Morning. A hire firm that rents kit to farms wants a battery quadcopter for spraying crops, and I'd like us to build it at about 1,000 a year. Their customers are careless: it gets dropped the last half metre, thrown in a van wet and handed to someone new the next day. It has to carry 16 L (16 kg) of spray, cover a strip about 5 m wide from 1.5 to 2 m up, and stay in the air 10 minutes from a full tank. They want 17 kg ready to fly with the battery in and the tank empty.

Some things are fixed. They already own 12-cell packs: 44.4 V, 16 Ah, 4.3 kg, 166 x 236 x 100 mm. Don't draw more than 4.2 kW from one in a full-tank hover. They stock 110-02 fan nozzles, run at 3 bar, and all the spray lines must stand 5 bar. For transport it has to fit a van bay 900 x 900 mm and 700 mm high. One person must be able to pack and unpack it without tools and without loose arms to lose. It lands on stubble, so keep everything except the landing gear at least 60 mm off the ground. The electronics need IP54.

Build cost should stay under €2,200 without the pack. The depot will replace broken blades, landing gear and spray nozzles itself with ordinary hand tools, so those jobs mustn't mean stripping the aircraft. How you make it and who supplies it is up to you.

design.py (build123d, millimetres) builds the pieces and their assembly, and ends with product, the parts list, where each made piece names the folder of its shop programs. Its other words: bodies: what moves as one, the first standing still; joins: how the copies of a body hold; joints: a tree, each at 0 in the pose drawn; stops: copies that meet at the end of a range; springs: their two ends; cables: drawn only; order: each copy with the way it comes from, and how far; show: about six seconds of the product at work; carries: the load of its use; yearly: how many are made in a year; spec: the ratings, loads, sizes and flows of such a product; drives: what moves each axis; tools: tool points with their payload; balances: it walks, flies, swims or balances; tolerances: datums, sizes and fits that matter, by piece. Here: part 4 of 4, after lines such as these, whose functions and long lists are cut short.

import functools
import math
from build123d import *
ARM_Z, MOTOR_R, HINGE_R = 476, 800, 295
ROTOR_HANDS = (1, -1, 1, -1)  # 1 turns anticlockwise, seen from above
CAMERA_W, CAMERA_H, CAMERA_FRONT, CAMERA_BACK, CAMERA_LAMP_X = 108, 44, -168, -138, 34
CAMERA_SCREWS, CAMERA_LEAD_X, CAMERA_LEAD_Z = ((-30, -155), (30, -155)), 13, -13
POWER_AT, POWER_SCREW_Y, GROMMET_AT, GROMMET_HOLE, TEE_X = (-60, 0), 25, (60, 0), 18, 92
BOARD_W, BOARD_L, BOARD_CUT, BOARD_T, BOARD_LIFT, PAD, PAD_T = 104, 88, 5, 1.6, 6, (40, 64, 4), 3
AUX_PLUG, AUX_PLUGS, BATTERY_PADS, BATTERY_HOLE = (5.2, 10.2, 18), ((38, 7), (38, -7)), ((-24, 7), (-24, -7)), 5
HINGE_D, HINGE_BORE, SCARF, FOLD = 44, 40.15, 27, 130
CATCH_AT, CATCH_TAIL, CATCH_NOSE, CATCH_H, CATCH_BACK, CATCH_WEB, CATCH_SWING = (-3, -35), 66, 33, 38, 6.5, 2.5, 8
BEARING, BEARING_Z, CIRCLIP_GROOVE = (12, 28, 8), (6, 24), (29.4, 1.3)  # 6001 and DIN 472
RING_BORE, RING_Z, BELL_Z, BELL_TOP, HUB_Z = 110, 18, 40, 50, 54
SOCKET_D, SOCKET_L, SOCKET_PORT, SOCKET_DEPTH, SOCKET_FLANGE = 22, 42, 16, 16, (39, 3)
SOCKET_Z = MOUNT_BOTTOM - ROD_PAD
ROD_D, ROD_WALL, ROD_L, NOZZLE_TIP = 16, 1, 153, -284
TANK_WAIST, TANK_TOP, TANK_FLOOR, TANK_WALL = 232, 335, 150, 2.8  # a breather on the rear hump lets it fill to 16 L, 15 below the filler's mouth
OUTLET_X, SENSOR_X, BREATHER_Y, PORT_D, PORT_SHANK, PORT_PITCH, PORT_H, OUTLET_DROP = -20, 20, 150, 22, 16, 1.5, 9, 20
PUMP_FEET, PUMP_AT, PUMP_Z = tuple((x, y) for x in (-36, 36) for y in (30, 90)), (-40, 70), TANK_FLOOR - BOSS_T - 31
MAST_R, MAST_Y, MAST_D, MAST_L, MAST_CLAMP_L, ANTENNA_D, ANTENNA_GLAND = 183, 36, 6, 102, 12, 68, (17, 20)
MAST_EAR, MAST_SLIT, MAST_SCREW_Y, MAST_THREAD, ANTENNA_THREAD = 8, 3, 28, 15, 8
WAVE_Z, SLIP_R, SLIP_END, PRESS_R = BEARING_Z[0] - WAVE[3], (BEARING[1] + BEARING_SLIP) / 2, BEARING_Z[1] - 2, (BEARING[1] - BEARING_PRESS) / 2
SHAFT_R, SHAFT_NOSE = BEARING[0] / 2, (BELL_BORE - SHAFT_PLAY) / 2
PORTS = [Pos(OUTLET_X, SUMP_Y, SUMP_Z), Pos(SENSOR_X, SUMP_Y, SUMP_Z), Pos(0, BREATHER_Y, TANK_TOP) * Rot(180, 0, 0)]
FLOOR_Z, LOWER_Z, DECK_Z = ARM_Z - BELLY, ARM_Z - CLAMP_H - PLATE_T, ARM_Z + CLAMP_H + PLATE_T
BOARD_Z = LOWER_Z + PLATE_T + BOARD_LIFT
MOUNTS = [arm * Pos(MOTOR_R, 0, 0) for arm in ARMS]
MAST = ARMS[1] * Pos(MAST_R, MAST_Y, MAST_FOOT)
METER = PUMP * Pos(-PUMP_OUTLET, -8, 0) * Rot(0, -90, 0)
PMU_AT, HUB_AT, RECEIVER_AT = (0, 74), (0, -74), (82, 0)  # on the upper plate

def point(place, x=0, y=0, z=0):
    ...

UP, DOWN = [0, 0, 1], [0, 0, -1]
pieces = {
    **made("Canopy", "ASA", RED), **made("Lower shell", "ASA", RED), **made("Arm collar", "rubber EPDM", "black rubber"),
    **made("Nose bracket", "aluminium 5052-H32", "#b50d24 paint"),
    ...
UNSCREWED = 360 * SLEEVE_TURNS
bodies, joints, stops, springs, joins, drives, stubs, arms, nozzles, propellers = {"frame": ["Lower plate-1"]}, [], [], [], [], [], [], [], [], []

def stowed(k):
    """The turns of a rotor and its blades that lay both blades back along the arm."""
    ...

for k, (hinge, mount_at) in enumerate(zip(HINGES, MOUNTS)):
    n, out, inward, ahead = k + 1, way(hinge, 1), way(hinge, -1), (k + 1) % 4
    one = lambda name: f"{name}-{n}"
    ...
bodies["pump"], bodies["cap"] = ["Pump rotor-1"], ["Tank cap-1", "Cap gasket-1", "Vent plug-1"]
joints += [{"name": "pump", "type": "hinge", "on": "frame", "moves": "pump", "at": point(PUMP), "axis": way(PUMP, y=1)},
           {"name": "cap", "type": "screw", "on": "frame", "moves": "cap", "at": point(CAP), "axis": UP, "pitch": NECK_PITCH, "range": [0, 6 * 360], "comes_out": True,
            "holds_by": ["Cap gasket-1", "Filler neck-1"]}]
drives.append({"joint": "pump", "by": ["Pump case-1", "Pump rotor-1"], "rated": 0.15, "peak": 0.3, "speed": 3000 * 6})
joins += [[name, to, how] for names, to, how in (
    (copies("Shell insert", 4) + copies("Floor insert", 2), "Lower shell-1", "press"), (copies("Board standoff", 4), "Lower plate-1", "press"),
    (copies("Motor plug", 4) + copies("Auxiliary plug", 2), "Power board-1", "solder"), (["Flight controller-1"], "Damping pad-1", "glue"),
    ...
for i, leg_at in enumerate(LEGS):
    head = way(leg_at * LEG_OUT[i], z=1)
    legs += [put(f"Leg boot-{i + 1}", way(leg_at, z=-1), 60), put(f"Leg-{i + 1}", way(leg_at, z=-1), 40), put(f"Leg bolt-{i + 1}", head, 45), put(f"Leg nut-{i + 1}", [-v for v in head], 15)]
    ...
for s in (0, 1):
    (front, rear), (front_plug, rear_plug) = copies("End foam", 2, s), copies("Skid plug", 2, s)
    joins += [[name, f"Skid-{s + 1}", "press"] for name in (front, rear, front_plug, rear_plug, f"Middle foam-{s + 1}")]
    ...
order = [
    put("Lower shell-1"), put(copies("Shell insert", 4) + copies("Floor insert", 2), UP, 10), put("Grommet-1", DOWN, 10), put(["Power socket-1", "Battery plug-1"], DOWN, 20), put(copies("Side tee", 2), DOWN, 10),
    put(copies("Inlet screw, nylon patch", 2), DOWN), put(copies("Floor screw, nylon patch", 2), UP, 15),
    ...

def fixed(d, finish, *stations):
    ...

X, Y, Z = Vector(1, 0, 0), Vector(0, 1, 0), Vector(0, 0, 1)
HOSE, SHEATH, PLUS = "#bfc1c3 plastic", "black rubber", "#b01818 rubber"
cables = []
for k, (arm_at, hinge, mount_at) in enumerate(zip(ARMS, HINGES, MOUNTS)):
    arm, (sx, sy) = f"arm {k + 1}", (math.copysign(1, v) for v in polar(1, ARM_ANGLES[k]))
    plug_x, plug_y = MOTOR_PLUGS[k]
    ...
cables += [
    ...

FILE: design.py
    fixed(3, SHEATH, (point(PORTS[1], 0, 8, -PORT_H - 10), Y), ((5, PUMP_AT[1], PUMP_Z - 30), Y), (point(METER, 0, 13, 22), -X)),
    fixed(4, PLUS, ((*AUX_PLUGS[0], BOARD_Z + BOARD_T + AUX_PLUG[2]), Z), ((40, 30, DECK_Z + 17), Y), ((42, 62, DECK_Z + 16), Y), ((22.5, PMU_AT[1] + 6.5, DECK_Z + 7), -X)),
    fixed(3, PLUS, ((-22.5, PMU_AT[1] - 6.5, DECK_Z + 7), -X), ((-35, 52, DECK_Z + 16), -Y), ((-35, -52, DECK_Z + 14), -Y), ((-24, HUB_AT[1] + 6.5, DECK_Z + 6), X)),
    fixed(3, PLUS, ((22.5, PMU_AT[1] - 6.5, DECK_Z + 7), X), ((55, 58, DECK_Z + 10), X - Y), ((RECEIVER_AT[0] - 6.5, 21, DECK_Z + 6.5), -Y)),
    fixed(3, "#e8c9c9 rubber", ((0, PMU_AT[1] - 17, DECK_Z + 8), -Y), ((0, 32.5, DECK_Z + 11.5), -Y)),
    fixed(3, "#e8c9c9 rubber", ((0, -32.5, DECK_Z + 11.5), -Y), ((0, HUB_AT[1] + 18, DECK_Z + 7), -Y)),
    fixed(3, SHEATH, ((23.5, 0, DECK_Z + 12), X), ((RECEIVER_AT[0] - 15.5, 0, DECK_Z + 7), X)),
    fixed(3, SHEATH, ((12, HUB_AT[1] - 18, DECK_Z + 6), -Y), ((14, -112, DECK_Z - 8), -Z), ((12, -117, ARM_Z + CAMERA_LEAD_Z + 10), -Z),
          ((CAMERA_LEAD_X, -130, ARM_Z + CAMERA_LEAD_Z), -Y), ((CAMERA_LEAD_X, CAMERA_BACK, ARM_Z + CAMERA_LEAD_Z), -Y)),
    fixed(3, SHEATH, (point(MAST, *ANTENNA_GLAND, MAST_L - ANTENNA_THREAD), -Z), (point(MAST, 16, 18, 60), -Z), ((146, -60, 470), -Z), ((128, -28, FLOOR_Z - 14), -X), ((80, -22, FLOOR_Z - 24), -X),
          ((GROMMET_AT[0] + 3.6, 0.4, FLOOR_Z - 5), Z), ((GROMMET_AT[0] + 3.6, 0.4, LOWER_Z + 2), Z), ((48, 6, DECK_Z - 3), Z), ((23.5, 6, DECK_Z + 16), -X)),
]

SPIN = {f"rotor {k + 1}": 1080 * hand for k, hand in enumerate(ROTOR_HANDS)}
STOWED = {name: value + SPIN.get(name, 0) for k in range(4) for name, value in stowed(k).items()}

product = {
    "name": "16 L agricultural spraying drone (quadcopter)",
    "yearly": 1000,
    "pieces": pieces, "bodies": bodies, "joins": joins, "joints": joints, "stops": stops, "springs": springs, "drives": drives, "cables": cables, "order": order,
    "tools": [{"on": "Tank-1", "at": [0, 0, TANK_WAIST], "payload_kg": 16}],
    "carries": [{"on": ["Tank-1"], "newtons": 160}],
    "balances": True,
    "tolerances": {
        "together": [["Propeller hub", "Hub plate"], ["Hinge end", "Outer tube"]],
        "Motor base": {"general": "ISO 2768-mK", "features": [{"at": [0, 0, BEARING_Z[1] + BEARING[2] / 2], "d": 2 * PRESS_R, "size": [-0.018, 0]},
                                                              {"at": [0, 0, BEARING_Z[0] + BEARING[2] / 2], "d": 2 * SLIP_R, "size": [-0.015, 0.006]}]},
        "Motor shaft": {"general": "ISO 2768-fH", "features": [{"at": [SHAFT_R, 0, BEARING_Z[1]], "size": "h6"}, {"at": [SHAFT_NOSE, 0, BELL_Z], "size": "h7"}]}},
    "show": [
        {"move": {**SPIN, "pump": 2160}, "seconds": 3, "steady": True},
        {"move": {**STOWED, **{f"catch {n}": CATCH_SWING for n in (1, 2, 3, 4)}}, "seconds": 1},
        {"move": {f"sleeve {n}": UNSCREWED for n in (1, 2, 3, 4)}, "seconds": 1},
        {"move": {f"fold {n}": FOLD for n in (1, 2, 3, 4)}, "seconds": 2}],
    "spec": {"grams": 17000, "size": [None, None, 590], "volts": 44.4, "watts": 4200, "run_hours": 0.167, "ip": 54, "use": "outdoor",
             "loads": [{"on": "Hub plate-1", "newtons": 188, "way": UP}, {"in": "Rod socket-1", "bar": 5}],
             "flows": [{"of": "water", "bar": 3, "in": point(at, -SOCKET_D / 2 - 19, 0, SOCKET_Z - SOCKET_PORT), "out": point(at, z=NOZZLE_TIP + 1), "bore": 1.5} for at in MOUNTS]},
}
